Children from about eight years, and the schools and clubs that teach them coding, need a robot that they build themselves, write code for, take apart and build again as something else. The product is a programmable building-block robot: a kit that makes a two-legged walker with a gripping hand. Code arrives by radio or by cable. The child sees the robot's state on a screen while looking down at it on a table, and needs no tools to build it or to change its cells.

It walks on indoor floors and table tops. It carries a light object that is handed to it, and tells light surfaces from dark ones ahead of it. Play is in short sessions, with falls, stalls and wrongly inserted cells to be expected.

The maker is a toy firm with its own moulding, presswork, machining, printing, finishing and packing. It has regular suppliers for motors, electronics, springs, cables, textiles and standard hardware.

| Need | Target or limit |
|---|---|
| Yearly volume | 50,000 kits |
| Size, standing | at most 240 wide, 220 deep, 300 mm tall |
| Mass with cells | at most 750 g |
| Walking, level hard floor | forward and back, at least 8 mm/s |
| Table out of level | stays up at 4° |
| Hand | holds 30 g; objects 5 to 70 mm wide |
| Light and dark | told apart 30 to 70 mm ahead |
| Supply | AA cells (IEC LR6), 9 V nominal |
| Changing cells | by hand, no tools |
| Expansion | inputs for at least two more sensors |
| Taking apart | at most 30 N to part one connection |
| Stopping | one control stops all motion, whatever the child's code does |
| Safety | EN IEC 62115, with a stalled motor and a reversed cell |

The designer's answer:

**What the robot must carry and push**

At the brief's limit the robot weighs 750 g and holds 30 g: 0.78 × 9.81 = 7.7 N. My own mass estimate is 640 g, which gives 6.6 N loaded. The worst walking load is all of that on one leg. The hand only has to keep 30 g from slipping.

**Design decisions**

1. **A 10 mm grid.** Beams are 9.8 mm square with 6 mm pin holes, counterbored to 7.2 mm. On an 8 mm grid the beam would be 7.8 mm and the same counterbore would leave 0.3 mm at each side. The stance is 21 pitches wide over the toes, so a 12 mm grid makes it 252 mm, over the limit. At 10 mm it is 210 mm.

2. **One motor for both legs.** A motor for each leg could steer. But then firmware must keep the feet half a turn apart, and a lost count topples the robot. One motor geared to both sides keeps the phase mechanically. The price is that the robot cannot steer.

3. **Legs on parallel cranks, and a waddle.** Each leg hangs on two cranks of 20 mm throw, 40 mm apart, so it moves round a circle without tilting. To keep the body upright, both feet would have to reach under its middle and be notched round each other through a 40 mm stride. I let it lean instead. The hips differ by up to 40 mm in height over 120 mm between foot centres: atan(40/120) = 18°. The body leans over the higher foot. That foot's soft TPU toes grip, while the other foot slides on a hard acetal heel pad.

4. **Ankles with a stop.** Each foot rolls on two pivot pins in line, 8 mm above the floor. An ankle block lands on the foot's spacer beam at about 9° outward.

5. **Two gear stages to the cranks.** Lifting at the brief's limit takes 7.65 N × 0.02 m = 0.153 N m. The motor unit gives 0.1 N m continuously. One 12:20 stage at 90% gives 0.15 N m, which is too little. A bevel pair and a spur pair give 0.1 × 2.78 × 0.81 = 0.225 N m, at 325/2.78 = 117 rpm unloaded. Firmware walks at 30 rpm.

6. **Shafts for the stall, not the walk.** Alkaline cells and the bridge pass two thirds of the 0.4 N m motor stall, so the cranks can see 0.27 × 2.78 × 0.81 = 0.6 N m. In a 4.4 mm square axle that is 0.6/(0.208 × 0.0044³) = 34 MPa in shear, so the axles are glass-filled nylon. They run directly in the beams' holes.

7. **A coaxial motor unit.** A plain row of spur gears would put the output off centre. Two planetary stages of 1 + 48/12 = 5 keep it in the middle of a 30 mm square case with pin holes on the grid. The 8,100 rpm can motor gives 8,100/25 = 324 rpm. The same unit drives the hand.

8. **A hand that closes from one lever.** A bevel pair turns an upright axle, whose lever swings both fingers through two links. Over 66° of lever the gap between the tips goes from about 1 to 83 mm. The gap opens by at most 86 mm per radian, so the continuous 0.15 N m gives 0.15/0.086 = 1.7 N. With friction of 0.3, holding 30 g needs 0.29/(2 × 0.3) = 0.5 N.

9. **Six cells in one column.** Six LR6 cells at 14.5 mm pitch make the controller 90.6 mm high and 36 mm deep. Two layers of three would add 14.5 mm of depth. The robot does not need the height they would save, and one layer would cover the other when a child changes cells. Two bent beams lean the controller back 37°, toward a child looking down. Their 53.13° bend (3-4-5) puts the long arm's end hole on the short arm's grid.

10. **Six-way telephone plugs.** A motor needs two power wires, supply, ground and two encoder signals, which fills a 6P6C plug. There are two motor ports and four sensor ports. The three flat cables run only between parts of the body, so none crosses a moving joint.

11. **Faults end in hardware.** The pack has a 2 A resettable fuse, and each motor one that holds 0.5 A and trips at 1 A. With 0.02 N m at stall and 848 rad/s unloaded, the can draws 0.02 × 848/9 = 1.9 A stalled at a full 9 V, and about 1.3 A with two thirds passed by cells and bridge. Whether the fuse ends that stall is to be tested. Tired cells can keep a stall under 1 A, so each can also has a thermal cut-out, its temperature still to be worked out. Ribs hold a reversed cell's flat end about 0.6 mm off the plus contact. The button puts both motor bridges to sleep while it is down, and held for 5 s it switches the robot off.

12. **Pins that let go.** Split acetal pins snap into the counterbores. Their lips have 45° ramps, so a straight pull frees them.

**Making 50,000 kits**

- ABS, moulded: beams, foot frames, blocks, cases and shells. Beams need slides on four sides for their holes.
- Bent beams: our slides run only square to one another, so the three cross holes in each short arm are drilled in a jig. With eight bent beams, that is 24 holes a robot.
- Acetal, moulded: pins, 20-tooth gears, planets, bushes and heel pads.
- Nylon, moulded: 12-tooth gears, carriers and ring gears; glass-filled for axles.
- TPU, moulded: toe pads and the USB cap.
- Phosphor bronze, stamped and nickel-plated: cell contacts. Their springs are coiled from steel wire and soldered on.
- Bought: can motors with thermal cut-outs, magnets, jacks, cables, display, touch glass, loudspeaker, switch, USB socket, screws and cells. Boards are made to our layout.

**Putting it together**

In the factory:
1. Press plate, pinion and magnet on the can motor and solder its board.
2. Load carriers, ring and planets into the front case, grease them, add the motor and snap the rear on.
3. Snap the sensor together round its board.
4. Fill the controller's front, lay in board and sides, plug in the leads from the open rear, and close it with four screws.

By the child, with no tools, though the force to push the press fits together is still to be worked out:
1. Pin the L beams and spine to the leg motor.
2. Build the pelvis, with the cranks half a turn apart.
3. Add legs and feet, then arms and waist rail.
4. Load the cells, mount the controller and plug in the cables.

To change cells, the child peels off the left bent beam and slides the controller out. On five pins that would take up to 65 N, over the brief's 30 N, so this beam hangs on three: one in the post and two in the controller. Pulled at its lowest hole, it turns on the controller's front edge, 70 mm higher, and the pins lie 50, 14 and 8 mm below that edge. Even at 25 N a pin that takes 25 × (50 + 14 + 8)/70 = 26 N. The right beam keeps five pins, which hold the controller's tilt. Two of them sit in the controller: a straight pull there takes up to 2 × 25 = 50 N, so the child first swings its free end forward, which at 90 mm from the right beam takes 25 × (16 + 6)/90 = 6 N. With the controller off, three of them are left, and a pull at the short arm frees those with 25 × (5 + 25 + 35)/73 = 22 N. Whether the left beam's three pins hold the controller in a fall is to be tested.

**Check against the brief**

| Target | Verdict |
|---|---|
| 50,000 a year | not shown yet: moulded and stamped parts, plus 24 × 50,000 = 1.2 million drilled holes; drilling time and mould cavities must be worked out |
| 240 × 220 × 300 mm | met: 210 × about 185 × 257 mm |
| 750 g | to be tested: 640 g estimated |
| 8 mm/s both ways | to be tested: 20 to 50 mm a turn expected, so 10 to 25 mm/s at 30 rpm, if the ankle wedges stay in |
| 4° table | to be tested: 5° expected |
| 30 g, 5 to 70 mm | met: 1.7 N against 0.5 N; 1 to 83 mm |
| Light and dark at 30 to 70 mm | to be tested: 20 to 80 mm expected from the sensor's face. The toes reach up to 68 mm ahead of it; if the buyer, still to be asked, counts from the toes, 98 to 138 mm is needed and the sensor must move forward |
| AA cells, 9 V | met: six in series |
| Cells without tools | to be tested: no tools, and at most 26 N expected to peel the beam |
| Two more sensors | met: three free ports |
| 30 N a connection | to be tested: 15 to 25 N expected for a pin, at most 26 N for the left bent beam; push fits not yet estimated |
| One control stops all | to be tested on the first boards |
| EN IEC 62115 | to be tested, above all a stall at about 1.3 A and below |

Weak spots, of which I accept all but the wear and the last:
- The robot cannot steer and may drift up to 6° a turn. It can fall from 60 rpm, so firmware limits the cranks to 50.
- Axles wear the ABS holes. How many hours of short play they last must be worked out before release; if too few, the holes need liners.
- The neck blocks the USB socket, so cable loading also means taking the controller off. Both that and loading by radio, through the board's ESP32-S3 module, have yet to be tried.
- Each ankle stop pries at its joints. The body leans 18° but the ankle stops at 9°, so at each step the foot tips on to its outer toe. With all the weight on the edge of that toe's pad, 35 mm out, the stop takes 7.7 × 35/33 = 8.2 N at the brief's limit. Acting 26 mm out, over the 6.5 mm seat of a plain block on one pin, that would pull the pin with about 33 N, more than the 15 to 25 N at which pins let go. So the upper ankle block has its own mould, with a tongue up the leg and a second pin two holes higher; one hole higher, the pin would cut into the block's socket. Over the tongue's 24 mm seat the pull is 8.2 × 26/24 = 9 N. Part of the weight stays on the other foot, and whether the ankle holds while walking is to be tested. The wedge is only pushed into that block. The stop acts 14 mm out from their joint and pries over half the wedge's 16 mm height, so it pulls the plug with 8.2 × 14/8 = 14 N; the grip of its crush ribs must be worked out against that, and whether the plug stays in is to be tested.

The model that follows doesn't have the cut-out's temperature yet. That holds up its release.

design.py (build123d, millimetres) builds the pieces and their assembly, and ends with product, the parts list, where each made piece names the folder of its shop programs. Its other words: bodies: what moves as one, the first standing still; joins: how the copies of a body hold; joints: a tree, each at 0 in the pose drawn; stops: copies that meet at the end of a range; loops: pins that close a linkage; couples: gears, screws, belts and cables; cables: drawn only; order: each copy with the way it comes from, and how far; show: about six seconds of the product at work; yearly: how many are made in a year; spec: the ratings, loads, sizes and flows of such a product; drives: what moves each axis; tools: tool points with their payload; balances: it walks, flies, swims or balances. Part 1 of 3:

FILE: design.py
"""Walking building-block robot: a biped with a gripper, built from a kit of moulded beams, pins, axles and gears."""

from functools import cache
from math import acos, atan2, cos, degrees, pi, radians, sin, sqrt, tan

from build123d import *


# All mouldings
DRAFT, SHUT_OFF = 0.6, 3  # degrees; the second where two halves of a mould shut on each other
SLOPE = tan(radians(DRAFT))
GAP = 0.1  # each piece stays this far inside its cell of the grid
RUN = 0.2  # running clearance
GRIP = 0.06  # interference of pieces that are pushed together and then shut in
RIB, RIB_BITE, RIB_PLAY = 0.4, 0.1, 0.1  # crush ribs hold what a hand pushes together: half their width, what each gives, and the play beside them
LEAD = 0.3  # lead-in chamfer
CORNER_R = 1  # of boards, plates and flanges

# Beams
PITCH = 10
BEAM = PITCH - 2 * GAP
BEAM_END_R = 4.2
HOLE = 6
HOLE_WAIST, HOLE_SLOPE = HOLE - 0.04, tan(radians(1))  # the drafted holes, at their narrowest
CBORE, CBORE_DEEP = 7.2, 0.9
END_HOLE_DEEP = 3  # opens into the first crossing of holes
KEYED_END_DEEP = 1.3  # beside a square hole it is blind, and leaves the axle all four flats
POCKET_W, POCKET_H, POCKET_DEEP, POCKET_R = 3.2, 7.6, 2.2, 4.5
SLIT_W, SLIT_H = 1, 5
DRILL_POINT = 118
BEND = degrees(atan2(4, 3))
BENT_ARMS = (5, 3)  # pitches from the knee to each end
L_ARMS = (4, 4)
FRAME_W, FRAME_L, FRAME_R = 4 * PITCH, 6 * PITCH, 3
FRAME_NOTCH_W, FRAME_SLIT_END = 4, 2  # under the inner counterbores, and where the pockets' slits end

# Pins
PIN_D, PIN_BORE = 5.8, 3.8
PIN_FRICTION_D, PIN_FRICTION_L = 6.2, 1.8
COLLAR_D, COLLAR_H, GATE_FLAT = 7, 1.8, 3  # the gate's scar lies on a flat of the collar, clear of the counterbore
LIP_D, LIP_H, LIP_TOP, LIP_LAND = 6.7, 0.8, 0.5, 0.1  # heights: from the tip to the catch, and to the top of its ramp
LIP_RAMP = 45  # degrees from the axis, so that a child takes the kit apart again: every end goes in and comes out with 15 to 25 N
LIP_OVAL = (6.74, 5.9)  # seen from the tip; the legs close by 0.35 each
PIN_SLOT, PIN_ROOT, PIN_NECK = 2, 2.5, 2
SHORT_PIN_ROOTS = (3.4, 1.6)  # both above the collar: the short end's slot runs on through it, so that the legs of both ends are 6.5 long
LONG_PIN_ROOTS = (PITCH + PIN_ROOT, -PIN_ROOT)  # its legs are as long as any pin's
DETENT_W, DETENT_SLOT, DETENT_ROOT = 1.8, 0.8, 3.5  # the long pin's middle lips sit on two tongues of their own
AXLE_PIN_END, AXLE_PIN_ROOT, AXLE_PIN_BORE_Z = 4, 2.6, -1
STUB = PITCH / 2  # the short end, for motors and beam ends
PAD_T, PAD_CHAMFER, PAD_NOTCH = 3, 2, (9, 0.8)
PEG_D, PEG_L, PEG_LIP_W, PEG_LIP = 5.9, 7.8, 2, (2.2, 4.2, 5.8)  # the lip begins, peaks and ends at these heights
PEG_SLOT, SOFT_PEG_SLOT = 3.8, 1.6  # in acetal, and in TPU

# Axles and what sits on them
AXLE_D, AXLE_FLATS, AXLE_LEAD = 5.8, 4.4, 0.4
GRIP_AXLE_L = 5.5 * PITCH  # through the whole lever, and clear of the link above it
SOCKET_FLATS, SOCKET_R, SOCKET_SEAT, SOCKET_FLARE = AXLE_FLATS + RIB_PLAY, 0.5, 5.6, 4
SLEEVE_D, SLEEVE_L, SLEEVE_WINDOW = 8.6, 2 * PITCH, 1.6
BUSH_D, BUSH_L, BUSH_WAIST, BUSH_GROOVE_W = 9, 3.9, 8, 2
ELBOW_D, ELBOW_ARM, ELBOW_FLOOR = 9, 15, 4.5
BRACKET_REACH, BRACKET_ARM_T, BRACKET_TAPER, BRACKET_GUSSET = 22.5, 3.9, 0.3, 4
BRACKET_BOSS_D = 9  # backs the bevel pinion and lengthens its bearing
BRACKET_SLOT = 6

# Kit gears
PRESSURE_ANGLE = radians(20)
MODULE, PINION_TEETH, WHEEL_TEETH = 1.25, 12, 20
SHIFT, BEVEL_SHIFT, BACKLASH = 0.3, 0.2, 0.12  # backlash comes off each gear
GEAR_W, GEAR_BAND, GEAR_WEB = 9.6, 4.4, 2.4
HUB_D = 8.2
WHEEL_RECESS_D, PINION_RECESS_D = 16.6, 10.4
BEVEL_PINION = dict(teeth=PINION_TEETH, mate=WHEEL_TEETH, shift=BEVEL_SHIFT, d=16.8, toe=10.2, disc=13.6, back=14.9, recess=2)  # toe, disc and back: from the apex
BEVEL_WHEEL = dict(teeth=WHEEL_TEETH, mate=PINION_TEETH, shift=-BEVEL_SHIFT, d=26.8, toe=4, disc=9, back=10.9, recess=1.6)
BEVEL_DISH_D, BEVEL_DISH_FLOOR_D, BEVEL_DISH, BEVEL_HUB = 19.8, 16.8, 7.2, 5.5

# Blocks
BLOCK, BLOCK_L, BLOCK_FLOOR = 16, 11.8, 2.4
BLOCK_SOCKET, BLOCK_SEAT, BLOCK_PLUG_L, BLOCK_PLUG_WALL = 13.6, 2.8, 4, 1.2
BLOCK_PAD, BLOCK_PAD_FROM, BLOCK_PAD_TO, BLOCK_OVER_PADS = 12.6, 2, 7, 19.8
BLOCK_STEP = 0.6  # each pad stands on a plinth of half its height, this much larger all round
BLOCK_BOSS_D, BLOCK_BOSS_H = 13, 0.9
BLOCK_SLIT, BLOCK_SLIT_L = 1.5, 4.5
ANKLE_PIN_UP = 2 * PITCH  # to the upper ankle block's second pin; one hole up would cut into the socket
BOSS_D = 8.2  # round every pin hole in a hollow piece
WEDGE_WALL, WEDGE_LAND, WEDGE_PAD, WEDGE_PAD_T, WEDGE_PAD_TAPER = 1.2, 1, (14, 18), 1.2, 46
WEDGE_RIB_W, WEDGE_RIB_H, WEDGE_RIB_SUNK = 1.4, 2, 1  # a rib behind each plug
WRIST_PLATE_T, WRIST_NECK, WRIST_CHAMFER = 2.4, 15, 0.5
HAND, HAND_CORNER, HAND_H, HAND_WEB = 19.8, 4, 12, 1.6

# Motor case; z runs from the nose to the rear
CASE, CASE_L = 3 * PITCH - 2 * GAP, 7 * PITCH - 2 * GAP
CASE_ROOM = 26.2  # across, at the nose plate
CASE_NOSE_T = STUB - GAP - LIP_H - 2 * GAP
CASE_WALL = 1.6
CASE_HOLES_FRONT, CASE_HOLES_REAR = (4.9, 14.9), (54.9, 64.9)
CASE_LUG_Y = 5.8  # the corner blocks that hold the pin holes begin here
SEAM_LOW, SEAM_HIGH, SEAM_FOOT = 43.6, 49, 13.2
PANEL, FACET_DEEP, FACET_FROM, FACET_FULL = 16, 0.6, 1.5, 10
GROOVE_W, GROOVE_DEEP, GROOVE_PITCH, GROOVE_END = 0.6, 0.3, 2.4, (13.9, 2.5)
NOSE_SLIT_AT, NOSE_SLIT_L, NOSE_SLIT_DEEP = 8, 12.4, 2.5
LATCH_Y, LATCH_W, LATCH_FROM, LATCH_TO = 9.3, 4, 30.5, 35
TONGUE_T, TONGUE_W, TONGUE_STEP, BARB, BARB_LAND = 1.2, 8, 0.6, 0.45, 0.6
LIP_ROOM_W, LIP_ROOM_FLOOR = 1.4, 1.3
PORT_BOSS, PORT_BOSS_H, PORT_ROOM = 18, 5, 14.9
STOP_RIB_X, STOP_RIB_W, STOP_RIB_PLAY = 7.8, 1.2, 0.3  # behind the encoder board, against a pull on the cable

# Planetary reducer: two stages of 5:1
FINE_MODULE, FINE_ADDENDUM, FINE_BACKLASH = 0.4, 0.88, 0.04
RING_ADDENDUM, RING_DEDENDUM = 0.84, 1.2
SUN_TEETH, PLANET_TEETH, RING_TEETH, PLANETS = 12, 18, 48, 3
STAGE = 1 + RING_TEETH / SUN_TEETH
ORBIT = FINE_MODULE * (SUN_TEETH + PLANET_TEETH) / 2
PLANET_W, PLANET_BORE, PLANET_PIN = 4.2, 3.2, 3
CARRIER_D, CARRIER_T = 16.4, 2
OUTPUT_BORE, OUTPUT_SHOULDER, OUTPUT_PLATE_Z = 9.2, 11.2, 9.8
PILOT_BORE, PILOT_L = 2.6, 1.4
SLOW_STAGE_Z = OUTPUT_PLATE_Z + CARRIER_T + RUN
FAST_STAGE_Z = SLOW_STAGE_Z + PLANET_W + CARRIER_T + 2 * RUN
RING_D, RING_FROM, RING_TO = 23.2, SLOW_STAGE_Z - RUN, FAST_STAGE_Z + PLANET_W + GAP
PLATE, PLATE_T, PLATE_COLLAR_H = 26.3, 2, 3

# Can motor, size 180, with its encoder
CAN_D, CAN_FLATS, CAN_L, CAN_CAP = 20.4, 15.4, 32, 5
CAN_BOSS_D, CAN_BOSS_H, CAN_SHAFT, SHAFT_FIT, SHAFT_FLAT = 6.1, 1.5, 2, 0.04, 0.3
CAN_EDGE_R, CAN_SHEET = 0.6, 0.3
CAN_Z = RING_TO + PLATE_T
TAG_Y, TAG_W, TAG_T, TAG_HOLE, TAG_PROUD = 8.6, 1.2, 0.4, 1.5, 0.6
MAGNET_D, MAGNET_T = 10, 1.5
MAGNET_Z = CAN_Z + CAN_L + CAN_BOSS_H + RUN
SMALL_BOARD_T = 1
ENCODER_BOARD = (19, 22)

# Modular jack and plug, 6P6C to IEC 60603-7 and TIA-1096; z = 0 is the jack's mouth
JACK_W, JACK_H, JACK_L = 12.2, 13.5, 12
JACK_LEDGE, JACK_LEDGE_L, JACK_NOTCH, JACK_NOTCH_W = 5.05, 3.2, 6.1, 4.06  # the two steps of the mouth, for the latch's shoulders and its tab
PLUG_W, PLUG_H, PLUG_IN, PLUG_OUT = 9.65, 6.6, 9.3, 3
PLUG_LATCH_W, PLUG_TAB_W, PLUG_LATCH_T = 6.05, 3.25, 0.7
PLUG_LATCH_ROOT, PLUG_TAB_END = (-9, -7.2), 6  # the tab stands 4 out of the thickest wall, for a fingertip
ENCODER_Z = CASE_L + PORT_BOSS_H - JACK_L - SMALL_BOARD_T

# Greyscale sensor; z runs from its face to the rear
SENSOR, SENSOR_L, SENSOR_WALL, SENSOR_CHAMFER = 2 * PITCH - 2 * GAP, 4 * PITCH - 2 * GAP, 1.5, 1.2
SENSOR_SEAM = SENSOR_L / 2
EYES = ((3, 5), (-3.5, 4.5))  # height and outer radius of the two eyes
BEZEL_WALL, BEZEL_PROUD, BEZEL_FLANGE = 1, 0.4, (13, 11, 1.2)
HOOD_L, HOOD_WALL, LAMP_D, LAMP_L, LAMP_RIM = 8.8, 1.3, 5, 8.6, (5.8, 1)
LAMP_DOME_R, LAMP_LEG, LAMP_LEG_PITCH, LAMP_HOLE = 2, 0.5, 2.54, 0.9
SENSOR_LATCH_Y, SENSOR_LATCH_W, SENSOR_LATCH_FROM, SENSOR_LATCH_TO = 5, 2.4, 10.4, 13.4
SENSOR_PANEL, SENSOR_PANEL_DEEP, SENSOR_FIELD = (16.4, 17.4), 0.5, (13.8, 14.4)
SENSOR_BOARD = (13.4, 16)
SENSOR_BOARD_Z = SENSOR_L - SENSOR_WALL - GAP - JACK_L - SMALL_BOARD_T
SENSOR_RIB_X, SENSOR_RIB_Y = (4.4, 5.8), 7
LUG_HOLES = (24.9, 34.9)

# Controller; y runs up its face, z out of it, from the middle pin hole
HEAD_W, HEAD_H, HEAD_FRONT, HEAD_REAR, HEAD_WALL = 9 * PITCH - 2 * GAP, 90.6, 19.5, -16.5, 1.6
HEAD_SEAM = -8  # between front and rear shell
FACE_W, FACE_H, FACE_BEVEL = 60, 86.8, 1.7
CAP_X, CAP_TOP_X, CAP_FRONT_Z, CAP_REAR_Z = 43.6, 42.5, 12, -9
REAR_H, REAR_BEVEL = 89.4, 0.9
SIDE_H, SIDE_FRONT_X, SIDE_FRONT_Z, SIDE_REAR_X, SIDE_REAR_Z, SIDE_SPIGOT = 75, 40, 16.2, 38, -11.5, 2
SPIGOT_FROM, REAR_BOSS_DEEP, BOSS_RIB_W = 32.2, 6.9, 3
HEAD_HOLE_Y = 3 * PITCH
MOTOR_PORTS, SENSOR_PORTS = (16.5, -16.5), (-18.75, -6.25, 6.25, 18.75)
LENS, LENS_Y, LENS_R, LENS_T = 40.6, 13, 3, 1
DISPLAY = (32, 35, 2.6)
BUTTON, BUTTON_Y, BUTTON_CORNER, BUTTON_PROUD, BUTTON_FLANGE, BUTTON_WALL, BUTTON_STEM = 11, -18.4, 1.8, 0.5, 14, 1.2, 3
SWITCH, SWITCH_BODY_H, SWITCH_H, SWITCH_PLUNGER, SWITCH_GUIDE, SWITCH_TRAVEL = 6, 3.5, 5, 3.5, 1, 0.25
BUTTON_PLAY, BUTTON_STROKE, BUTTON_LEG_Y, BUTTON_LEG_W = 0.3, 0.45, 6.2, 2.4  # the button rests on the switch, clear of the shell; two legs stop it on the board
SWITCH_LEGS, SWITCH_LEG_PITCH = (9, 0.7, 0.3), 4.5
SOUND_HOLE, SOUND_HOLE_Z = 4.4, 8  # the one hole in the bottom face serves the loudspeaker; the microphone hears through the case's seams
SPEAKER, DIAPHRAGM = (15, 3.5, 11), (12, 1, 8)
BOARD_Z, BOARD_T = 9, 1.6
BOARD_WING, BOARD_MIDDLE = (85, 50), (58, 68)
MIC_PORT, MIC_HOLE = (-16, -13), 0.5
RIBBON_SLOT = (8, 2)  # in the middle of the board: the display's ribbon comes through to the rear
SCREW_D, SCREW_L, SCREW_HEAD, SCREW_PILOT, SCREW_CLEAR, POST_D = 2.2, 16, (4.2, 1.8), 1.75, 2.5, 5  # ISO 7049 ST2.2
SCREW_TIP, SCREW_CROWN, SCREW_CROSS = (0.4, 1.8), (2.8, 1), (2.2, 0.5, 2)
FLAP, FLAP_SUNK, FLAP_PLUG_L, FLAP_X = (7, 16, 1.2), 0.6, 3, -FACE_W / 2 - 4.2
USB_SHELL, USB_MOUTH, USB_TONGUE, USB_DEEP = (8.94, 3.26), (8.34, 2.56), (6.69, 0.7), 6.2  # USB Type-C receptacle, under the flap
USB_BODY = (5.6, 12)

# Sockets for the inside leads, all on the board's rear, where fingers reach them until the rear shell goes on
# at: x, y and angle; body: width, height, and reach before and behind that point; plug: width, height, and length inside
BATTERY_SOCKET = dict(at=(12, -28.6, 0), body=(7.9, 5.5, 4.4, 1.6), plug=(5.8, 4.5, 4.8))  # JST PH, 2 ways
SPEAKER_SOCKET = dict(at=(-12, -30.4, 0), body=(4, 2.9, 2.6, 1.7), plug=(3, 2, 3))  # JST SH, 2 ways
DATA_SOCKET = dict(at=(-15, 23, 90), body=(5, 2.9, 2.6, 1.7), plug=(4, 2, 3))  # JST SH, 3 ways
RIBBON_SOCKET = dict(at=(0, 9.5, 0), body=(9.1, 2, 4.4, 1.2), plug=(6.6, 0.4, 3.4))  # Hirose FH12, 12 ways
LEAD_PLUG_OUT = 2

# Battery bay, for six cells IEC LR6
CELL_D, CELL_L, CELL_NUB, CELL_EDGE, CELL_PITCH, CELL_Z = 14.3, 50.3, (5.1, 1.2), 0.4, 14.5, -7.6
CELL_Y = [(i - 2.5) * CELL_PITCH for i in range(6)]
SCREWS = [(x, y) for x in (-23.6, 23.6) for y in (-2 * CELL_PITCH, 2 * CELL_PITCH)]
BAY_X, BAY_FLOOR, TROUGH_H, TROUGH_L, RIDGE_CORE = 27.4, -0.1, 2, 38, 4
COVER_W, COVER_H, COVER_T, BAY_H = 59.6, 87, 1.5, 87.8
LABEL, LABEL_Y, LABEL_R = (48, 27, 0.3), -14, 2
CATCH_W, CATCH_NOTCH_W, CATCH_X = 14, 16, 35.4
NAIL_W, NAIL_X = 8, 37.9  # a fingernail reaches the catch here
NAIL_RIDGE = (6, 0.6, 0.9)  # wide, proud and thick: the nail hooks under it and lifts the cover
CATCH_T, CATCH_L, CATCH_BARB, CATCH_RAMP, CATCH_CHAMFER = 1.2, 10, 0.8, 2.6, (0.8, 0.6)
TAB_W, TAB_L = 5, 2
CONTACT_T, CONTACT_R, CONTACT_W, CONTACT_NOTCH = 0.3, 0.6, 6, 1.1
CONTACT_LEG, CONTACT_PLATE, CONTACT_GRIP = 7, 9.7, 0.1  # the leg is drawn so far into the wall
CONTACT_X = BAY_X - GAP / 2 - CONTACT_T  # the plates' faces
GUARD_GAP, GUARD_W, GUARD_PROUD, GUARD_REACH = 6.4, 1.2, 0.7, 3.4  # two ribs at each plus contact let the IEC LR6 pip (5.5 x 1) through, and keep a reversed cell's flat end off
CONTACT_FORK = 2  # a bridge's plate forks here, round the ribs
COIL_WIRE, COIL_D, COIL_TURNS, COIL_FREE, COIL_FITTED = 0.5, 5.5, 2.5, 6.7, 2 * CONTACT_X - CELL_L  # 3 to 7 N on cells of 49.2 to 50.5
CELL_WAYS = (1, -1) * 3  # where each plus pole points along X: the lowest cell feeds the red lead, the highest the black
BRIDGES = [(-1, y) for y in (-2 * CELL_PITCH, 0, 2 * CELL_PITCH)] + [(1, y) for y in (-CELL_PITCH, CELL_PITCH)]
TERMINALS = [(1, CELL_Y[0]), (1, CELL_Y[-1])]

# The robot; x runs to its left, y to its rear
FOOT_Z = PAD_T + PITCH / 2
HIP_Z = FOOT_Z + 6 * PITCH
CRANK_Y, THROW = 2 * PITCH, 2 * PITCH
PELVIS_X, GEAR_X, CRANK_X, HIP_X, LEG_X = (i * PITCH for i in range(2, 7))
TORSO_Z = HIP_Z + 2.5 * PITCH  # the torso motor's nose
ARM_Z = HIP_Z + 4 * PITCH  # the waist rail and the beams that carry it
ARM_X, ARM_NOSE_Y, ARM_AXIS_Z = -4 * PITCH, -3.5 * PITCH, ARM_Z + 2 * PITCH
GRIP_Y = ARM_NOSE_Y - PITCH / 2 - BRACKET_REACH
FINGER_Z = ARM_AXIS_Z + 3 * PITCH
GRIP_ANGLE, GRIP_SHUT, GRIP_OPEN = 28, -11, 55  # of the lever, from straight ahead
SPINE_Y, NECK_Z, KNEE_Z = PITCH, HIP_Z + 10 * PITCH, HIP_Z + 16 * PITCH
CABLE_T, WIRE, THIN_WIRE, DATA_CORD, RIBBON_T = 2.3, 1.3, 0.7, 1.5, 0.3
ANKLE_OUT, ANKLE_IN = 9.4, 54  # a leg leans so far over its foot: outward until the ankle block lands on the spacer, inward until the uprights meet the frame
WADDLE = 18  # the body leans so far over the higher foot, which takes the weight and pulls
WALK_RPM = 30  # of the cranks, held by the encoder: it gains 20 to 50 a turn, forward or back. It is steady to 50 rpm, the program's limit; from 60 it hops and falls
MOTOR_RPM, MOTOR_STALL, MOTOR_RATED, MESH_YIELD = 325, 0.4, 0.1, 0.9  # N m at the motor unit's output, on 9 V; alkaline cells and the bridge let two thirds of the stall through


# ---------------------------------------------------------------- features that many pieces share

SIDES = (1, -1)


def rect(x0, x1, y0, y1):
    return Face.make_rect(abs(x1 - x0), abs(y1 - y0)).moved(Pos((x0 + x1) / 2, (y0 + y1) / 2))


def square(size):
    return Face.make_rect(size, size)


def disc(d, x=0, y=0):
    return Face(Wire.make_circle(d / 2)).moved(Pos(x, y))


def block(x0, x1, y0, y1, z0, z1):
    return Solid.make_box(abs(x1 - x0), abs(y1 - y0), abs(z1 - z0), Plane((min(x0, x1), min(y0, y1), min(z0, z1))))


def drafted(sketch, z0, z1, angle=DRAFT):
    """The sketch stands on z0, and narrows by the draft toward z1."""
    with BuildPart() as body:
        extrude(sketch, amount=abs(z1 - z0), taper=angle)
    return (body.part if z1 > z0 else body.part.mirror(Plane.XY)).moved(Pos(0, 0, z0))


def turned(profile):
    """A profile of (radius, z), revolved about Z."""
    with BuildPart() as body:
        with BuildSketch(Plane.XZ):
            Polygon(*profile, align=None)
        revolve(axis=Axis.Z)
    return body.part


def strip(profile, y0, y1):
    """A profile of (x, z), extruded from y0 to y1."""
    with BuildPart() as body:
        with BuildSketch(Plane.XZ.offset(-max(y0, y1))):
            Polygon(*profile, align=None)
        extrude(amount=abs(y1 - y0))
    return body.part


def mirrored(half):
    """Completes a (radius, z) profile about z = 0."""
    return half + [(r, -z) for r, z in reversed(half) if z]


@cache
def face_hole():
    """A counterbored pin hole along Z, drafted from its middle."""
    land = BEAM / 2 - CBORE_DEEP
    return turned(mirrored([(0, PITCH / 2), (CBORE / 2, PITCH / 2), (CBORE / 2, land), (HOLE_WAIST / 2 + land * HOLE_SLOPE, land), (HOLE_WAIST / 2, 0)]))


@cache
def cross_hole():
    """A counterbored pin hole along Y."""
    land = BEAM / 2 - CBORE_DEEP
    return turned(mirrored([(0, PITCH / 2), (CBORE / 2, PITCH / 2), (CBORE / 2, land), (HOLE / 2, land)])).rotate(Axis.X, 90)


@cache
def mouth(deep):
    """A pin hole that goes down from z = 0, counterbored at the top."""
    return turned([(0, GAP), (CBORE / 2, GAP), (CBORE / 2, -CBORE_DEEP), (HOLE / 2, -CBORE_DEEP), (HOLE / 2, -deep), (0, -deep)])


@cache
def pocket():
    """The waisted pockets between two holes on both Z faces, and the slit that joins them."""
    floor = BEAM / 2 - POCKET_DEEP
    with BuildPart() as cutter:
        add(drafted(Face.make_rect(POCKET_W, POCKET_H), PITCH / 2, floor))
        with GridLocations(PITCH, 0, 2, 1):
            add(turned([(0, floor), (POCKET_R - GAP / 5, floor), (POCKET_R - GAP / 5 - POCKET_DEEP * HOLE_SLOPE, PITCH / 2), (0, PITCH / 2)]), mode=Mode.SUBTRACT)
        add(drafted(Face.make_rect(SLIT_W, SLIT_H), floor, 0))
        mirror(about=Plane.XY)
    return cutter.part


def axle_section(d, flats):
    with BuildSketch() as section:
        Circle(d / 2)
        Rectangle(flats, flats, mode=Mode.INTERSECT)
    return section.sketch


def socket_section(more=0):
    with BuildSketch() as section:
        RectangleRounded(SOCKET_FLATS + more, SOCKET_FLATS + more, SOCKET_R + more / 2)
    return section.sketch


@cache
def socket(floor, top):
    """The square hole for an axle, from z = floor to top; a crush rib on each flat grips it near the floor."""
    way = 1 if top > floor else -1
    with BuildPart() as cutter:
        extrude(socket_section(), amount=top - floor)
        with BuildSketch(), PolarLocations(AXLE_FLATS / 2 - RIB_BITE + RIB, 4):
            RegularPolygon(RIB, 4)
        extrude(amount=way * SOCKET_SEAT, mode=Mode.SUBTRACT)
    return cutter.part.moved(Pos(0, 0, floor))


def plug_ribs(width, depth, length):
    """Two crush ribs on each side of a plug for an opening of that width and depth; they stand on z = 0."""
    x, y = (size / 2 + RIB_BITE - RIB for size in (width, depth))
    with BuildPart() as ribs:
        with BuildSketch(), Locations(*[(sx * across, sy * along) for across, along in ((x, y / 2), (x / 2, y)) for sx in SIDES for sy in SIDES]):
            RegularPolygon(RIB, 4)
        extrude(amount=length - LEAD)
        chamfer(ribs.edges().group_by(Axis.Z)[-1], RIB / 2)
    return ribs.part


@cache
def through_socket():
    """A square hole that grips in its middle, and flares toward both ends."""
    flare = 2 * tan(radians(SOCKET_FLARE)) * (PITCH - SOCKET_SEAT) / 2
    with BuildPart() as cutter:
        loft([socket_section(more).moved(Pos(0, 0, z)) for z, more in ((-PITCH / 2, flare), (-SOCKET_SEAT / 2, 0))], ruled=True)
        mirror(about=Plane.XY)
        add(socket(-SOCKET_SEAT / 2, SOCKET_SEAT / 2))
    return cutter.part


# ---------------------------------------------------------------- beams


def end_depths(keyed):
    return KEYED_END_DEEP if keyed == 0 else END_HOLE_DEEP, END_HOLE_DEEP


def straight_beam(holes, keyed=None):
    """Along X from its first hole, with holes on all six sides; the hole numbered keyed is square."""
    span = (holes - 1) * PITCH
    ends = (Pos(-BEAM / 2, 0, 0) * Rot(0, -90, 0), Pos(span + BEAM / 2, 0, 0) * Rot(0, 90, 0))
    with BuildPart() as beam:
        with BuildSketch(), Locations((span / 2, 0)):
            RectangleRounded(span + BEAM, BEAM, BEAM_END_R)
        extrude(amount=BEAM / 2, both=True)
        with Locations(*[(i * PITCH, 0, 0) for i in range(holes) if i != keyed]):
            add(face_hole(), mode=Mode.SUBTRACT)
            add(cross_hole(), mode=Mode.SUBTRACT)
        for end, deep in zip(ends, end_depths(keyed)):
            add(mouth(deep).moved(end), mode=Mode.SUBTRACT)
        with Locations(*[((i + 0.5) * PITCH, 0, 0) for i in range(holes - 1)]):
            add(pocket(), rotation=(90, 0, 0), mode=Mode.SUBTRACT)
        if keyed is not None:
            with Locations((keyed * PITCH, 0, 0)):
                add(through_socket(), mode=Mode.SUBTRACT)
    return beam.part


def make_beam_2():
    return straight_beam(2)


def make_beam_3():
    return straight_beam(3)


def make_beam_5():
    return straight_beam(5)


def make_beam_7():
    return straight_beam(7)


def make_beam_11():
    return straight_beam(11)


def make_crank():
    return straight_beam(3, keyed=0)


def make_grip_lever():
    return straight_beam(3, keyed=1)


def along_arms(arms, bend, offset=0):
    """Places at each pitch along both arms of an angled beam, from the knee outward."""
    return [Rot(0, 0, angle) * Pos((i + 1 - offset) * PITCH, 0, 0) for angle, count in zip((180, bend), arms) for i in range(count)]


@cache
def drilled_hole():
    """A cross hole whose counterbores end in the drill's cone."""
    land = BEAM / 2 - CBORE_DEEP
    cone = (CBORE - HOLE) / 2 / tan(radians(DRILL_POINT / 2))
    return turned(mirrored([(0, PITCH / 2), (CBORE / 2, PITCH / 2), (CBORE / 2, land), (HOLE / 2, land - cone)])).rotate(Axis.X, 90)


def angled_beam(arms, bend, knee_r, second_arm_hole):
    """The knee at the origin, the first arm along -X; the knee has no cross hole."""
    with BuildPart() as beam:
        with BuildSketch():
            for angle, count in zip((180, bend), arms):
                with Locations(Rot(0, 0, angle) * Pos(count * PITCH / 2, 0)):
                    SlotCenterToCenter(count * PITCH, BEAM)
            if knee_r < BEAM / 2:
                RectangleRounded(BEAM, BEAM, knee_r)
        extrude(amount=BEAM / 2, both=True)
        with Locations(Pos(), *along_arms(arms, bend)):
            add(face_hole(), mode=Mode.SUBTRACT)
        with Locations(*along_arms(arms, bend)[:arms[0]]):
            add(cross_hole(), mode=Mode.SUBTRACT)
        if second_arm_hole:
            with Locations(*along_arms(arms, bend)[arms[0]:]):
                add(second_arm_hole, mode=Mode.SUBTRACT)
        with Locations(*along_arms(arms, bend, 0.5)):
            add(pocket(), mode=Mode.SUBTRACT)
    return beam.part


def make_bent_beam():
    return angled_beam(BENT_ARMS, BEND, BEAM / 2, drilled_hole())


def make_l_beam():
    return angled_beam(L_ARMS, 90, FRAME_R, cross_hole())


def frame_places(offset=0):
    """Places along the frame's four sides, corners left out, with Y pointing outward."""
    sides = [(0, FRAME_W, FRAME_L), (90, FRAME_L, FRAME_W), (180, FRAME_W, FRAME_L), (270, FRAME_L, FRAME_W)]
    return [Rot(0, 0, angle) * Pos(x - length / 2 - offset * PITCH, across / 2) for angle, length, across in sides
            for x in range(PITCH, length + (PITCH if offset else 0), PITCH)]


def frame_corners():
    return [Pos(sx * FRAME_W / 2, sy * FRAME_L / 2) for sx in SIDES for sy in SIDES]


def frame_corner_holes():
    return [Pos(sx * FRAME_W / 2, sy * (FRAME_L + BEAM) / 2) * Rot(-90 * sy, 0, 0) for sx in SIDES for sy in SIDES]


@cache
def frame_window():
    """The frame's opening; the counterbores on its inner faces are arches that run out into the sole."""
    land, foot = CBORE_DEEP - BEAM / 2, CBORE / 2 + BEAM / 2 * HOLE_SLOPE
    with BuildPart() as arch:
        with BuildSketch(Plane.XZ):
            Circle(CBORE / 2)
            Polygon((-foot, -PITCH / 2), (foot, -PITCH / 2), (CBORE / 2, 0), (-CBORE / 2, 0), align=None)
        extrude(amount=BEAM / 2 + GAP)
        split(bisect_by=Plane((0, land - GAP / 2, 0), z_dir=(0, 1, SLOPE)), keep=Keep.BOTTOM)
        add(block(-FRAME_NOTCH_W / 2, FRAME_NOTCH_W / 2, -PITCH / 2, -HOLE / 2, -PITCH / 2, land))  # no thin wall is left beside the counterbore underneath
    with BuildPart() as window:
        add(drafted(Face.make_rect(FRAME_W - BEAM, FRAME_L - BEAM), -BEAM / 2, BEAM / 2))
        with Locations(*frame_places()):
            add(arch.part)
    return window.part


def make_foot_frame():
    with BuildPart() as frame:
        with BuildSketch():
            RectangleRounded(FRAME_W + BEAM, FRAME_L + BEAM, FRAME_R)
        extrude(amount=BEAM / 2, both=True)
        add(frame_window(), mode=Mode.SUBTRACT)
        with Locations(*frame_places(), *frame_corners()):
            add(face_hole(), mode=Mode.SUBTRACT)
        with Locations(*[place * Pos(0, BEAM / 2, 0) * Rot(-90, 0, 0) for place in frame_places()]):
            add(mouth(BEAM - CBORE_DEEP / 2), mode=Mode.SUBTRACT)
        with Locations(*frame_corner_holes()):
            add(mouth(BEAM / 2), mode=Mode.SUBTRACT)
        with Locations(*frame_places(0.5)):  # pockets on the outside only
            add((pocket() & block(-PITCH, PITCH, -PITCH, PITCH, -PITCH, FRAME_SLIT_END)).rotate(Axis.X, 90), mode=Mode.SUBTRACT)
    return frame.part


# ---------------------------------------------------------------- pins


def lip(r, top):
    """The ramp from radius r up to a lip, and its land."""
    return [(r, top - (LIP_D / 2 - r) / tan(radians(LIP_RAMP))), (LIP_D / 2, top), (LIP_D / 2, top + LIP_LAND)]


def pin_end(length, friction):
    """Outer profile from the collar to one tip, with a lip at the far face of the last beam."""
    tip, r = length - GAP, PIN_D / 2
    profile = [(COLLAR_D / 2, COLLAR_H / 2), (r, COLLAR_H / 2)]
    if friction:  # a band that the split legs press against the hole
        profile += [(r, tip - LIP_H - PIN_FRICTION_L - RUN), (PIN_FRICTION_D / 2, tip - LIP_H - PIN_FRICTION_L)]
    return profile + [*lip(PIN_FRICTION_D / 2 if friction else r, tip - LIP_TOP), (r, tip), (PIN_BORE / 2, tip)]


def split_end(root, tip, neck=PIN_NECK):
    """The slot that frees the two legs of a pin, and the trim beyond its neck that leaves oval lips, which can close."""
    with BuildPart() as cutter:
        with BuildSketch(Plane.XY.offset(tip)):
            Rectangle(PITCH, PITCH)
            SlotOverall(*LIP_OVAL, mode=Mode.SUBTRACT)
        extrude(amount=(neck if tip > 0 else -neck) - tip)
        add(block(-PIN_SLOT / 2, PIN_SLOT / 2, -PITCH / 2, PITCH / 2, root, tip))
    return cutter.part


def pin_waist(upper, lower):
    """(radius, z) where the two drafted halves of the bore meet."""
    return PIN_BORE / 2 - (upper + lower) / 2 * SLOPE, (upper - lower) / 2


def split_pin(upper, lower, friction=True, roots=(PIN_ROOT, -PIN_ROOT)):
    """Along Z, with its collar at the origin; the slots run through along Y."""
    with BuildPart() as pin:
        add(turned([*pin_end(upper, friction), pin_waist(upper, lower), *((r, -z) for r, z in reversed(pin_end(lower, friction)))]))
        add(block(GATE_FLAT, COLLAR_D, -COLLAR_D, COLLAR_D, -COLLAR_H / 2, COLLAR_H / 2), mode=Mode.SUBTRACT)
        for root, tip in zip(roots, (upper, -lower)):
            add(split_end(root, tip), mode=Mode.SUBTRACT)
    return pin.part


def make_friction_pin():
    return split_pin(PITCH, PITCH)


def make_pivot_pin():
    return split_pin(PITCH, PITCH, friction=False)


def make_long_pin():
    end, r, half = PITCH - GAP, PIN_D / 2, DETENT_W / 2
    tongues = block(-half, half, -PITCH, PITCH, DETENT_ROOT, end)
    with BuildPart() as pin:
        add(split_pin(2 * PITCH, PITCH, roots=LONG_PIN_ROOTS))
        add(turned([*lip(r - GAP, end - LIP_TOP), (r - GAP, end)]) & tongues)
        add(block(-half - DETENT_SLOT, half + DETENT_SLOT, -PITCH, PITCH, DETENT_ROOT, end + DETENT_SLOT) - tongues, mode=Mode.SUBTRACT)
    return pin.part


def make_short_pin():
    return split_pin(PITCH, STUB, roots=SHORT_PIN_ROOTS)


def make_axle_pin():
    """A square shank on +Z, and on -Z a short end whose lips snap into the first crossing of a beam's holes; the slot runs on into the shank."""
    with BuildPart() as pin:
        add(turned([(0, GAP), (COLLAR_D / 2, GAP), *[(r, -z) for r, z in pin_end(AXLE_PIN_END, False)], (PIN_BORE / 2, AXLE_PIN_BORE_Z), (0, AXLE_PIN_BORE_Z)]))
        extrude(axle_section(AXLE_D, AXLE_FLATS), amount=BEAM)
        chamfer(pin.edges().group_by(Axis.Z)[-1], AXLE_LEAD)
        add(split_end(AXLE_PIN_ROOT, -AXLE_PIN_END), mode=Mode.SUBTRACT)
    return pin.part


def peg(slot):
    """Two legs whose lips, toward Y, snap into a beam's cross hole."""
    r, (low, peak, high) = PEG_D / 2, PEG_LIP
    with BuildPart() as stud:
        add(turned([(0, 0), (r, 0), (r, PEG_L - LEAD), (r - LEAD, PEG_L), (0, PEG_L)]))
        add(turned([(0, low), (r, low), (LIP_D / 2, peak), (r, high), (0, high)]) & block(-PEG_LIP_W / 2, PEG_LIP_W / 2, -PITCH, PITCH, 0, PEG_L))
        add(block(-PITCH / 2, PITCH / 2, -slot / 2, slot / 2, 0, PEG_L), mode=Mode.SUBTRACT)
    return stud.part


def pad_with_pegs(slot):
    """Its top face on z = 0, with a peg at each end."""
    with BuildPart() as pad:
        with BuildSketch(), Locations((PITCH, 0)):
            SlotCenterToCenter(2 * PITCH, BEAM)
        extrude(amount=-PAD_T)
        chamfer(pad.edges().group_by(Axis.Z)[0], PAD_CHAMFER)
        with Locations((PITCH, 0, 0)):
            Box(PAD_NOTCH[0], BEAM, 2 * PAD_NOTCH[1], mode=Mode.SUBTRACT)  # takes a fingernail
        with Locations((0, 0, 0), (2 * PITCH, 0, 0)):
            add(peg(slot))
    return pad.part


def make_sole_pad():
    """Hard, under the heel: it slides while the other foot pulls."""
    return pad_with_pegs(PEG_SLOT)


def make_toe_pad():
    """Soft, under each toe: it grips the floor."""
    return pad_with_pegs(SOFT_PEG_SLOT)


# ---------------------------------------------------------------- axles and connectors


def axle(length):
    with BuildPart() as rod:
        extrude(axle_section(AXLE_D, AXLE_FLATS), amount=length / 2 - GAP, both=True)
        chamfer(rod.edges().group_by(Axis.Z)[0] + rod.edges().group_by(Axis.Z)[-1], AXLE_LEAD)
    return rod.part


def make_axle_30():
    return axle(3 * PITCH)


def make_axle_40():
    return axle(4 * PITCH)


def make_axle_50():
    return axle(5 * PITCH)


def make_axle_55():
    return axle(GRIP_AXLE_L)


def make_axle_60():
    return axle(6 * PITCH)


def make_axle_70():
    return axle(7 * PITCH)


def make_axle_sleeve():
    with BuildPart() as sleeve:
        Cylinder(SLEEVE_D / 2, SLEEVE_L - 2 * GAP)
        chamfer(sleeve.edges().filter_by(GeomType.CIRCLE), AXLE_LEAD)
        add([socket(0, side * SLEEVE_L / 2) for side in SIDES], mode=Mode.SUBTRACT)
        Box(SLEEVE_WINDOW, PITCH, SLEEVE_WINDOW, mode=Mode.SUBTRACT)  # shows where the two axles meet
    return sleeve.part


def make_half_bush():
    """Locates an axle along its length."""
    with BuildPart() as bush:
        add(turned(mirrored([(0, BUSH_L / 2), (BUSH_D / 2, BUSH_L / 2), (BUSH_D / 2, BUSH_GROOVE_W / 2), (BUSH_WAIST / 2, 0)])))
        add(socket(-BUSH_L / 2, BUSH_L / 2), mode=Mode.SUBTRACT)
    return bush.part


def make_elbow():
    """A pin hole along Z, and an axle socket along each of X and Y."""
    arms = (Rot(0, 90, 0), Rot(-90, 0, 0))
    with BuildPart() as elbow:
        add(turned(mirrored([(0, BEAM / 2), (ELBOW_D / 2, BEAM / 2), (ELBOW_D / 2 + BEAM / 2 * SLOPE, 0)])))
        with Locations(*arms):
            add(turned([(0, 1), (SLEEVE_D / 2, 1), (SLEEVE_D / 2, ELBOW_ARM - GAP - AXLE_LEAD), (SLEEVE_D / 2 - AXLE_LEAD, ELBOW_ARM - GAP), (0, ELBOW_ARM - GAP)]))
            add(socket(ELBOW_FLOOR, ELBOW_ARM), mode=Mode.SUBTRACT)
        add(face_hole(), mode=Mode.SUBTRACT)
    return elbow.part


def bracket_slot(side):
    """Through one arm and its gusset: room for a pin's lips."""
    top = PITCH + BEAM / 2
    return drafted(rect(-CBORE / 2 - GAP, CBORE / 2 + GAP, -BRACKET_SLOT, CBORE_DEEP + GAP - BEAM / 2), side * top, side * (PITCH - CBORE / 2 - GAP))


def make_gear_bracket():
    """Three pin holes along Y, and two arms toward -Y whose eyes carry an axle along Z."""
    top, inner = PITCH + BEAM / 2, PITCH + BEAM / 2 - BRACKET_ARM_T
    with BuildPart() as bracket:
        with BuildSketch(Plane.YZ) as side:
            Polygon(*mirrored([(BEAM / 2, top), (-BRACKET_REACH - PITCH, top), (-BRACKET_REACH - PITCH, inner + BRACKET_TAPER), (-BEAM / 2 - BRACKET_GUSSET, inner),
                               (-BEAM / 2, inner - BRACKET_GUSSET)]), align=None)
            fillet(side.vertices().group_by(Axis.X)[-1], BEAM_END_R)
        extrude(amount=BEAM / 2, both=True)
        with BuildSketch(), Locations((0, (PITCH - BRACKET_REACH) / 2)):
            SlotCenterToCenter(BRACKET_REACH + PITCH, BEAM, rotation=90)
        extrude(amount=top, both=True, mode=Mode.INTERSECT)
        add([bracket_slot(side) for side in SIDES], mode=Mode.SUBTRACT)
        with Locations(*[(0, 0, i * PITCH) for i in (-1, 0, 1)]):
            add(cross_hole(), mode=Mode.SUBTRACT)
        add(face_hole(), rotation=(0, 90, 0), mode=Mode.SUBTRACT)
        with BuildSketch(mode=Mode.PRIVATE) as boss:
            Circle(BRACKET_BOSS_D / 2)
        add(drafted(boss.sketch, BEAM / 2 - CBORE_DEEP, BRACKET_REACH - BEVEL_PINION["back"] - RUN), rotation=(90, 0, 0))
        Cylinder(HOLE / 2, 2 * PITCH, rotation=(90, 0, 0), mode=Mode.SUBTRACT)
        with Locations((0, -BRACKET_REACH, 0)):
            Cylinder(HOLE / 2, 2 * top, mode=Mode.SUBTRACT)
    return bracket.part


# ---------------------------------------------------------------- gears


def flank(module, teeth, shift=0.0, backlash=BACKLASH, addendum=1.0, dedendum=1.25):
    """(radius, half the tooth's angle) from root to tip of an involute tooth; below the base circle its sides are parallel."""
    pitch = module * teeth / 2
    base, root, tip = pitch * cos(PRESSURE_ANGLE), pitch - (dedendum - shift) * module, pitch + (addendum + shift) * module
    involute = lambda angle: tan(angle) - angle
    half = lambda r: (pi / 2 + 2 * shift * tan(PRESSURE_ANGLE) - backlash / module) / teeth + involute(PRESSURE_ANGLE) - involute(acos(base / r))
    start = max(base + 0.1 * module, root)
    return [(root, half(start) * start / root)] * (start > root) + [(r, half(r)) for r in (start, (start + tip) / 2, tip)]


def toothed(points, teeth, phase):
    """The outline of all teeth; phase 0 puts a tooth on +X, and 0.5 a gap."""
    polar = lambda r, angle: (r * cos(angle), r * sin(angle))
    edges, step = [], 2 * pi / teeth
    for k in range(teeth):
        middle = (k + phase) * step
        rising, falling = ([polar(r, middle + side * half) for r, half in points] for side in (-1, 1))
        for side in (rising, falling):
            edges += [Edge.make_line(*side[:2])] * (len(side) > 3) + [Edge.make_three_point_arc(*side[-3:])]
        edges.append(Edge.make_three_point_arc(rising[-1], polar(points[-1][0], middle), falling[-1]))
        edges.append(Edge.make_three_point_arc(falling[0], polar(points[0][0], middle + step / 2), polar(points[0][0], middle + step - points[0][1])))
    outline = Face(Wire(edges))
    return outline if outline.normal_at().Z > 0 else -outline


def recess(outer_d, floor, face):
    """A drafted ring round a gear's hub."""
    lean = abs(face - floor) * 2 * SLOPE
    return turned([(HUB_D / 2 - lean, face), (HUB_D / 2, floor), (outer_d / 2 - lean, floor), (outer_d / 2, face)])


def hip_gear(teeth, shift, phase, recess_d):
    points = flank(MODULE, teeth, shift)
    with BuildPart() as gear:
        extrude(toothed(points, teeth, phase), amount=GEAR_W / 2, both=True)
        add(turned(mirrored([(0, GEAR_W / 2), (points[0][0] - GAP, GEAR_W / 2), (points[-1][0] + GAP, GEAR_BAND / 2)])), mode=Mode.INTERSECT)  # bevelled on both sides
        for side in SIDES:
            add(recess(recess_d, side * GEAR_WEB / 2, side * GEAR_W / 2), mode=Mode.SUBTRACT)
        add(through_socket(), mode=Mode.SUBTRACT)
    return gear.part


def make_gear_12():
    return hip_gear(PINION_TEETH, SHIFT, 0.5, PINION_RECESS_D)


def make_gear_20():
    return hip_gear(WHEEL_TEETH, -SHIFT, 0, WHEEL_RECESS_D)


def bevel_gear(teeth, mate, shift, d, toe, disc, back, phase, **_):
    """Straight bevel teeth on a backing disc; the cone's apex is the origin, and the gear lies on +Z."""
    cone, pitch = atan2(teeth, mate), MODULE * teeth / 2
    height = lambda r: pitch / tan(cone) - (r - pitch / cos(cone)) * sin(cone)
    points = flank(MODULE, teeth / cos(cone), shift)
    with BuildPart() as gear:
        loft([toothed([(r * cos(cone) * z / height(r), half / cos(cone)) for r, half in points], teeth, phase).moved(Pos(0, 0, z)) for z in (toe, disc)], ruled=True)
        Cylinder(d / 2, 2 * back, mode=Mode.INTERSECT)
        add(turned([(0, disc), (d / 2, disc), (d / 2, back - AXLE_LEAD), (d / 2 - AXLE_LEAD, back), (0, back)]))
    return gear.part


def pinion_recess():
    return recess(PINION_RECESS_D, BEVEL_PINION["back"] - BEVEL_PINION["recess"], BEVEL_PINION["back"])


def make_bevel_gear_12():
    with BuildPart() as gear:
        add(bevel_gear(**BEVEL_PINION, phase=0.5))
        add(pinion_recess(), mode=Mode.SUBTRACT)
        add(socket(BEVEL_PINION["toe"], BEVEL_PINION["back"]), mode=Mode.SUBTRACT)
    return gear.part


def make_bevel_gear_20():
    with BuildPart() as gear:
        add(bevel_gear(**BEVEL_WHEEL, phase=0))
        add(turned([(0, 0), (BEVEL_DISH_D / 2, 0), (BEVEL_DISH_FLOOR_D / 2, BEVEL_DISH), (HUB_D / 2, BEVEL_DISH), (HUB_D / 2, BEVEL_HUB), (0, BEVEL_HUB)]), mode=Mode.SUBTRACT)
        add(recess(WHEEL_RECESS_D, BEVEL_WHEEL["back"] - BEVEL_WHEEL["recess"], BEVEL_WHEEL["back"]), mode=Mode.SUBTRACT)
        add(socket(BEVEL_HUB, BEVEL_WHEEL["back"]), mode=Mode.SUBTRACT)
    return gear.part


# ---------------------------------------------------------------- blocks


@cache
def block_plug():
    """The hollow square plug that enters a block; it stands on z = 0."""
    with BuildPart() as plug:
        with BuildSketch():
            Rectangle(BLOCK_SOCKET - RIB_PLAY, BLOCK_SOCKET - RIB_PLAY)
        extrude(amount=BLOCK_PLUG_L)
        chamfer(plug.edges().group_by(Axis.Z)[-1], LEAD)
        add(plug_ribs(BLOCK_SOCKET, BLOCK_SOCKET, BLOCK_PLUG_L))
        add(drafted(square(BLOCK_SOCKET - 2 * BLOCK_PLUG_WALL), BLOCK_PLUG_L, 0), mode=Mode.SUBTRACT)
    return plug.part


def block_socket(mouth_z, floor_z):
    """Straight where it grips, drafted beyond."""
    seat = mouth_z + BLOCK_SEAT * (1 if floor_z > mouth_z else -1)
    with BuildPart() as cutter:
        add(block(-BLOCK_SOCKET / 2, BLOCK_SOCKET / 2, -BLOCK_SOCKET / 2, BLOCK_SOCKET / 2, mouth_z, seat))
        add(drafted(square(BLOCK_SOCKET), seat, floor_z))
    return cutter.part


def corner_slits(z0, z1):
    with BuildPart() as cutter:
        with PolarLocations(0, 4, 45):
            add(drafted(rect(BLOCK_SOCKET / 2, HAND, -BLOCK_SLIT / 2, BLOCK_SLIT / 2), z0, z1, SHUT_OFF))
    return cutter.part


def block_room():
    return block_socket(BLOCK_L, BLOCK_FLOOR)


def make_ankle_block():
    """Its pin hole opens on z = 0, and its socket at the other end."""
    middle = (BLOCK_PAD_FROM + BLOCK_PAD_TO) / 2
    with BuildPart() as cube:
        Cylinder(BLOCK_BOSS_D / 2, BLOCK_BOSS_H, align=(Align.CENTER, Align.CENTER, Align.MIN))
        for end in (BLOCK_BOSS_H, BLOCK_L):
            add(drafted(square(BLOCK), middle, end))
        for over, more in ((BLOCK_OVER_PADS, 0), ((BLOCK_OVER_PADS + BLOCK) / 2, BLOCK_STEP)):
            with BuildSketch(Plane.XY.offset(BLOCK_PAD_FROM - more)):
                Rectangle(over, BLOCK_PAD + 2 * more)
                Rectangle(BLOCK_PAD + 2 * more, over)
            extrude(amount=BLOCK_PAD_TO - BLOCK_PAD_FROM + 2 * more)
        add(block_room(), mode=Mode.SUBTRACT)
        add(corner_slits(BLOCK_L, BLOCK_L - BLOCK_SLIT_L), mode=Mode.SUBTRACT)
        add(drafted(disc(BOSS_D + RUN), BLOCK_FLOOR, BEAM - CBORE_DEEP))
        with Locations((0, 0, BEAM / 2)):
            add(face_hole(), mode=Mode.SUBTRACT)
    return cube.part


def make_upper_ankle_block():
    """An ankle block with a tongue toward +Y, for a second pin; its long seat keeps the stop from prying the first one out."""
    with BuildPart() as cube:
        add(block(-BEAM / 2, BEAM / 2, BLOCK_SOCKET / 2, ANKLE_PIN_UP + BEAM / 2, 0, CASE_NOSE_T))
        fillet(cube.edges().filter_by(Axis.Z).group_by(Axis.Y)[-1], BEAM_END_R)
        add(block(-BEAM / 2, BEAM / 2, BEAM / 2, BLOCK / 2, 0, BLOCK_FLOOR / 2))  # joins the tongue to the boss
        add(make_ankle_block())
        with Locations(Pos(0, ANKLE_PIN_UP, 0) * Rot(180, 0, 0)):
            add(mouth(STUB - GAP), mode=Mode.SUBTRACT)
    return cube.part


def wedge_room():
    inner = BLOCK + WEDGE_LAND - WEDGE_WALL * (1 + sqrt(2))
    with BuildSketch() as room:
        Polygon((WEDGE_WALL, WEDGE_WALL), (inner, WEDGE_WALL), (WEDGE_WALL, inner), align=None)
    along, across = (0, WEDGE_WALL + WEDGE_RIB_H), ((BLOCK - WEDGE_RIB_W) / 2, (BLOCK + WEDGE_RIB_W) / 2)
    ribs = [drafted(rib, -BLOCK / 2, BLOCK / 2 - WEDGE_RIB_SUNK) for rib in (rect(*along, *across), rect(*across, *along))]
    return drafted(room.sketch, BLOCK / 2, WEDGE_WALL - BLOCK / 2) - ribs


def make_ankle_wedge():
    """Its square corner on the Z axis, a plug toward each of -X and -Y, and open toward +Z."""
    with BuildPart() as wedge:
        with BuildSketch():
            Polygon((0, 0), (BLOCK, 0), (BLOCK, WEDGE_LAND), (WEDGE_LAND, BLOCK), (0, BLOCK), align=None)
        extrude(amount=BLOCK / 2, both=True)
        with BuildSketch(Plane(((BLOCK + WEDGE_LAND) / 2, (BLOCK + WEDGE_LAND) / 2, 0), x_dir=(0, 0, 1), z_dir=(1, 1, 0))):
            RectangleRounded(*WEDGE_PAD, 2 * WEDGE_PAD_T)
        extrude(amount=WEDGE_PAD_T, taper=WEDGE_PAD_TAPER)
        add(wedge_room(), mode=Mode.SUBTRACT)
        with Locations(Pos(0, BLOCK / 2, 0) * Rot(0, -90, 0), Pos(BLOCK / 2, 0, 0) * Rot(90, 0, 0)):
            add(block_plug())
    return wedge.part

def make_wrist_block():
    """One cell of a beam, on a plate with a plug underneath."""
    under = -BEAM / 2 - WRIST_PLATE_T
    with BuildPart() as wrist:
        Box(BEAM, BEAM, BEAM)
        chamfer(wrist.edges().filter_by(Axis.Z), WRIST_CHAMFER)
        with BuildSketch(Plane.XY.offset(under)):
            Rectangle(WRIST_NECK, WRIST_NECK)
        extrude(amount=WRIST_PLATE_T / 2)
        with BuildSketch(Plane.XY.offset(-BEAM / 2)):
            Rectangle(BLOCK, BLOCK)
        extrude(amount=-WRIST_PLATE_T / 2)
        with Locations(Pos(0, 0, under) * Rot(180, 0, 0)):
            add(block_plug())
        add(face_hole(), mode=Mode.SUBTRACT)
        add(cross_hole(), mode=Mode.SUBTRACT)
        add(drafted(disc(CBORE + GAP), under, -BEAM / 2), mode=Mode.SUBTRACT)
    return wrist.part


def make_hand_block():
    """Eight-sided, with a socket at each end; its top lies on z = 0."""
    with BuildPart() as hand:
        with BuildSketch(mode=Mode.PRIVATE) as outline:
            Rectangle(HAND, HAND)
            chamfer(outline.vertices(), HAND_CORNER)
        add(drafted(outline.sketch, -HAND_H, 0))
        add(block_socket(0, (HAND_WEB - HAND_H) / 2), mode=Mode.SUBTRACT)
        add(block_socket(-HAND_H, (-HAND_WEB - HAND_H) / 2), mode=Mode.SUBTRACT)
        add(corner_slits(-HAND_H, BLOCK_SLIT_L - HAND_H), mode=Mode.SUBTRACT)
    return hand.part


# ---------------------------------------------------------------- motor unit; its pin holes are in the X faces

QUARTERS = [(sx, sy) for sx in SIDES for sy in SIDES]
LUG_X = CASE / 2 - (STUB - 2 * GAP - LIP_H - GAP)  # a short pin's lip catches behind this
LATCH_X = CASE_ROOM / 2


def case_form():
    """The outside of both case halves: a square bar with a panel and two facets on each Y face."""
    half = CASE / 2
    with BuildPart() as form:
        add(block(-half, half, -half, half, 0, CASE_L))
        for sx, sy in QUARTERS:
            with BuildSketch(mode=Mode.PRIVATE) as facet:
                Polygon((sx * PANEL / 2, sy * half), (sx * half, sy * (half - FACET_DEEP)), (sx * half, sy * half), align=None)
            lead = strip([(sx * PANEL / 2, FACET_FULL), (sx * half, FACET_FROM), (sx * half, CASE_L), (sx * PANEL / 2, CASE_L)], -half, half)
            add(extrude(facet.sketch, amount=CASE_L, mode=Mode.PRIVATE) & lead, mode=Mode.SUBTRACT)
            add(strip([(sx * (PANEL - GROOVE_W) / 2, FACET_FULL), (sx * (GROOVE_END[0] - GROOVE_W), GROOVE_END[1]), (sx * GROOVE_END[0], GROOVE_END[1] + GROOVE_W / 2),
                       (sx * (PANEL + GROOVE_W) / 2, FACET_FULL + GROOVE_W / 3), (sx * (PANEL + GROOVE_W) / 2, CASE_L), (sx * (PANEL - GROOVE_W) / 2, CASE_L)],
                      sy * (half - GROOVE_DEEP), sy * half), mode=Mode.SUBTRACT)
    return form.part


def ahead_of_seam(more=0):
    half = [(CASE, -1), (CASE, SEAM_LOW + more), (SEAM_FOOT, SEAM_LOW + more), (PANEL / 2, SEAM_HIGH + more)]
    return strip(half + [(-x, z) for x, z in reversed(half)], -CASE, CASE)


def case_holes(heights):
    return [Pos(sx * CASE / 2, sy * PITCH, z) * Rot(0, 90 * sx, 0) for sx, sy in QUARTERS for z in heights]


def corner_blocks(z0, z1):
    return [drafted(rect(sx * LUG_X, sx * CASE, sy * CASE_LUG_Y, sy * CASE), z0, z1) for sx, sy in QUARTERS]


def front_room():
    with BuildPart() as room:
        add(drafted(square(CASE_ROOM + 2 * SLOPE * (SEAM_HIGH + 1 - CASE_NOSE_T)), SEAM_HIGH + 1, CASE_NOSE_T))
        add(corner_blocks(CASE_NOSE_T, RING_TO - PLATE_T - GAP), mode=Mode.SUBTRACT)
        for sx, sy in QUARTERS:  # room for the lips of the first pins
            add(block(sx * (LUG_X - LIP_ROOM_W), sx * LUG_X, sy * (PITCH - LIP_D / 2), sy * (CASE_ROOM / 2), LIP_ROOM_FLOOR, CASE_NOSE_T))
    return room.part


def nose_holes():
    return [Rot(0, 0, angle) * Pos(PITCH, 0, 0) * Rot(180, 0, 0) for angle in range(0, 360, 90)]


def nose_slits():
    with BuildPart() as cutter, PolarLocations(NOSE_SLIT_AT, 4):
        Box(SLIT_W, NOSE_SLIT_L, NOSE_SLIT_DEEP, align=(Align.CENTER, Align.CENTER, Align.MIN))
    return cutter.part


def make_motor_front():
    with BuildPart() as case:
        add(case_form())
        add(ahead_of_seam(), mode=Mode.INTERSECT)
        add(front_room(), mode=Mode.SUBTRACT)
        with Locations(*case_holes(CASE_HOLES_FRONT)):
            add(mouth(STUB - GAP), mode=Mode.SUBTRACT)
        with Locations(*nose_holes()):
            add(mouth(CASE_NOSE_T), mode=Mode.SUBTRACT)
        add(nose_slits(), mode=Mode.SUBTRACT)
        Cylinder(OUTPUT_BORE / 2, 2 * CASE_NOSE_T, mode=Mode.SUBTRACT)
        for sx, sy in QUARTERS:
            add(block(sx * LUG_X, sx * CASE, sy * (LATCH_Y - LATCH_W / 2 - RUN), sy * (LATCH_Y + LATCH_W / 2 + RUN), LATCH_FROM, LATCH_TO + GAP), mode=Mode.SUBTRACT)
    return case.part


def latch(outer, wall, tip, catch, root):
    """A snap arm's profile in (x, z): its outer face, and the face of the wall that its barb passes."""
    inner = outer - TONGUE_T
    return [(inner + GAP, tip), (outer - GAP, tip), (wall + BARB, catch - BARB_LAND), (wall + BARB, catch), (outer, catch), (outer, root), (inner, root)]


def snap_arm(profile, side, y, width):
    """The profile, on that side and centred on y; it has the width at its tip, and widens by the draft toward its root."""
    tip, root = min(z for _, z in profile), max(z for _, z in profile)
    half = width / 2 + (root - tip) * SLOPE
    return strip([(side * x, z) for x, z in profile], y - width, y + width) & drafted(rect(-CASE, CASE, y - half, y + half), root, tip)


def rear_room():
    floor = CASE_L - CASE_WALL
    with BuildPart() as room:
        add(drafted(square(CASE_ROOM + 2 * SLOPE * (floor - SEAM_LOW + 1)), SEAM_LOW - 1, floor))
        add(corner_blocks(floor, CASE_HOLES_REAR[0] - BOSS_D / 2), mode=Mode.SUBTRACT)
        for side in SIDES:
            add(drafted(rect(side * STOP_RIB_X, side * CASE, -STOP_RIB_W / 2, STOP_RIB_W / 2), floor, ENCODER_Z + SMALL_BOARD_T + STOP_RIB_PLAY), mode=Mode.SUBTRACT)
        add(drafted(square(PORT_ROOM), floor, CASE_L + PORT_BOSS_H - CASE_WALL))
    return room.part
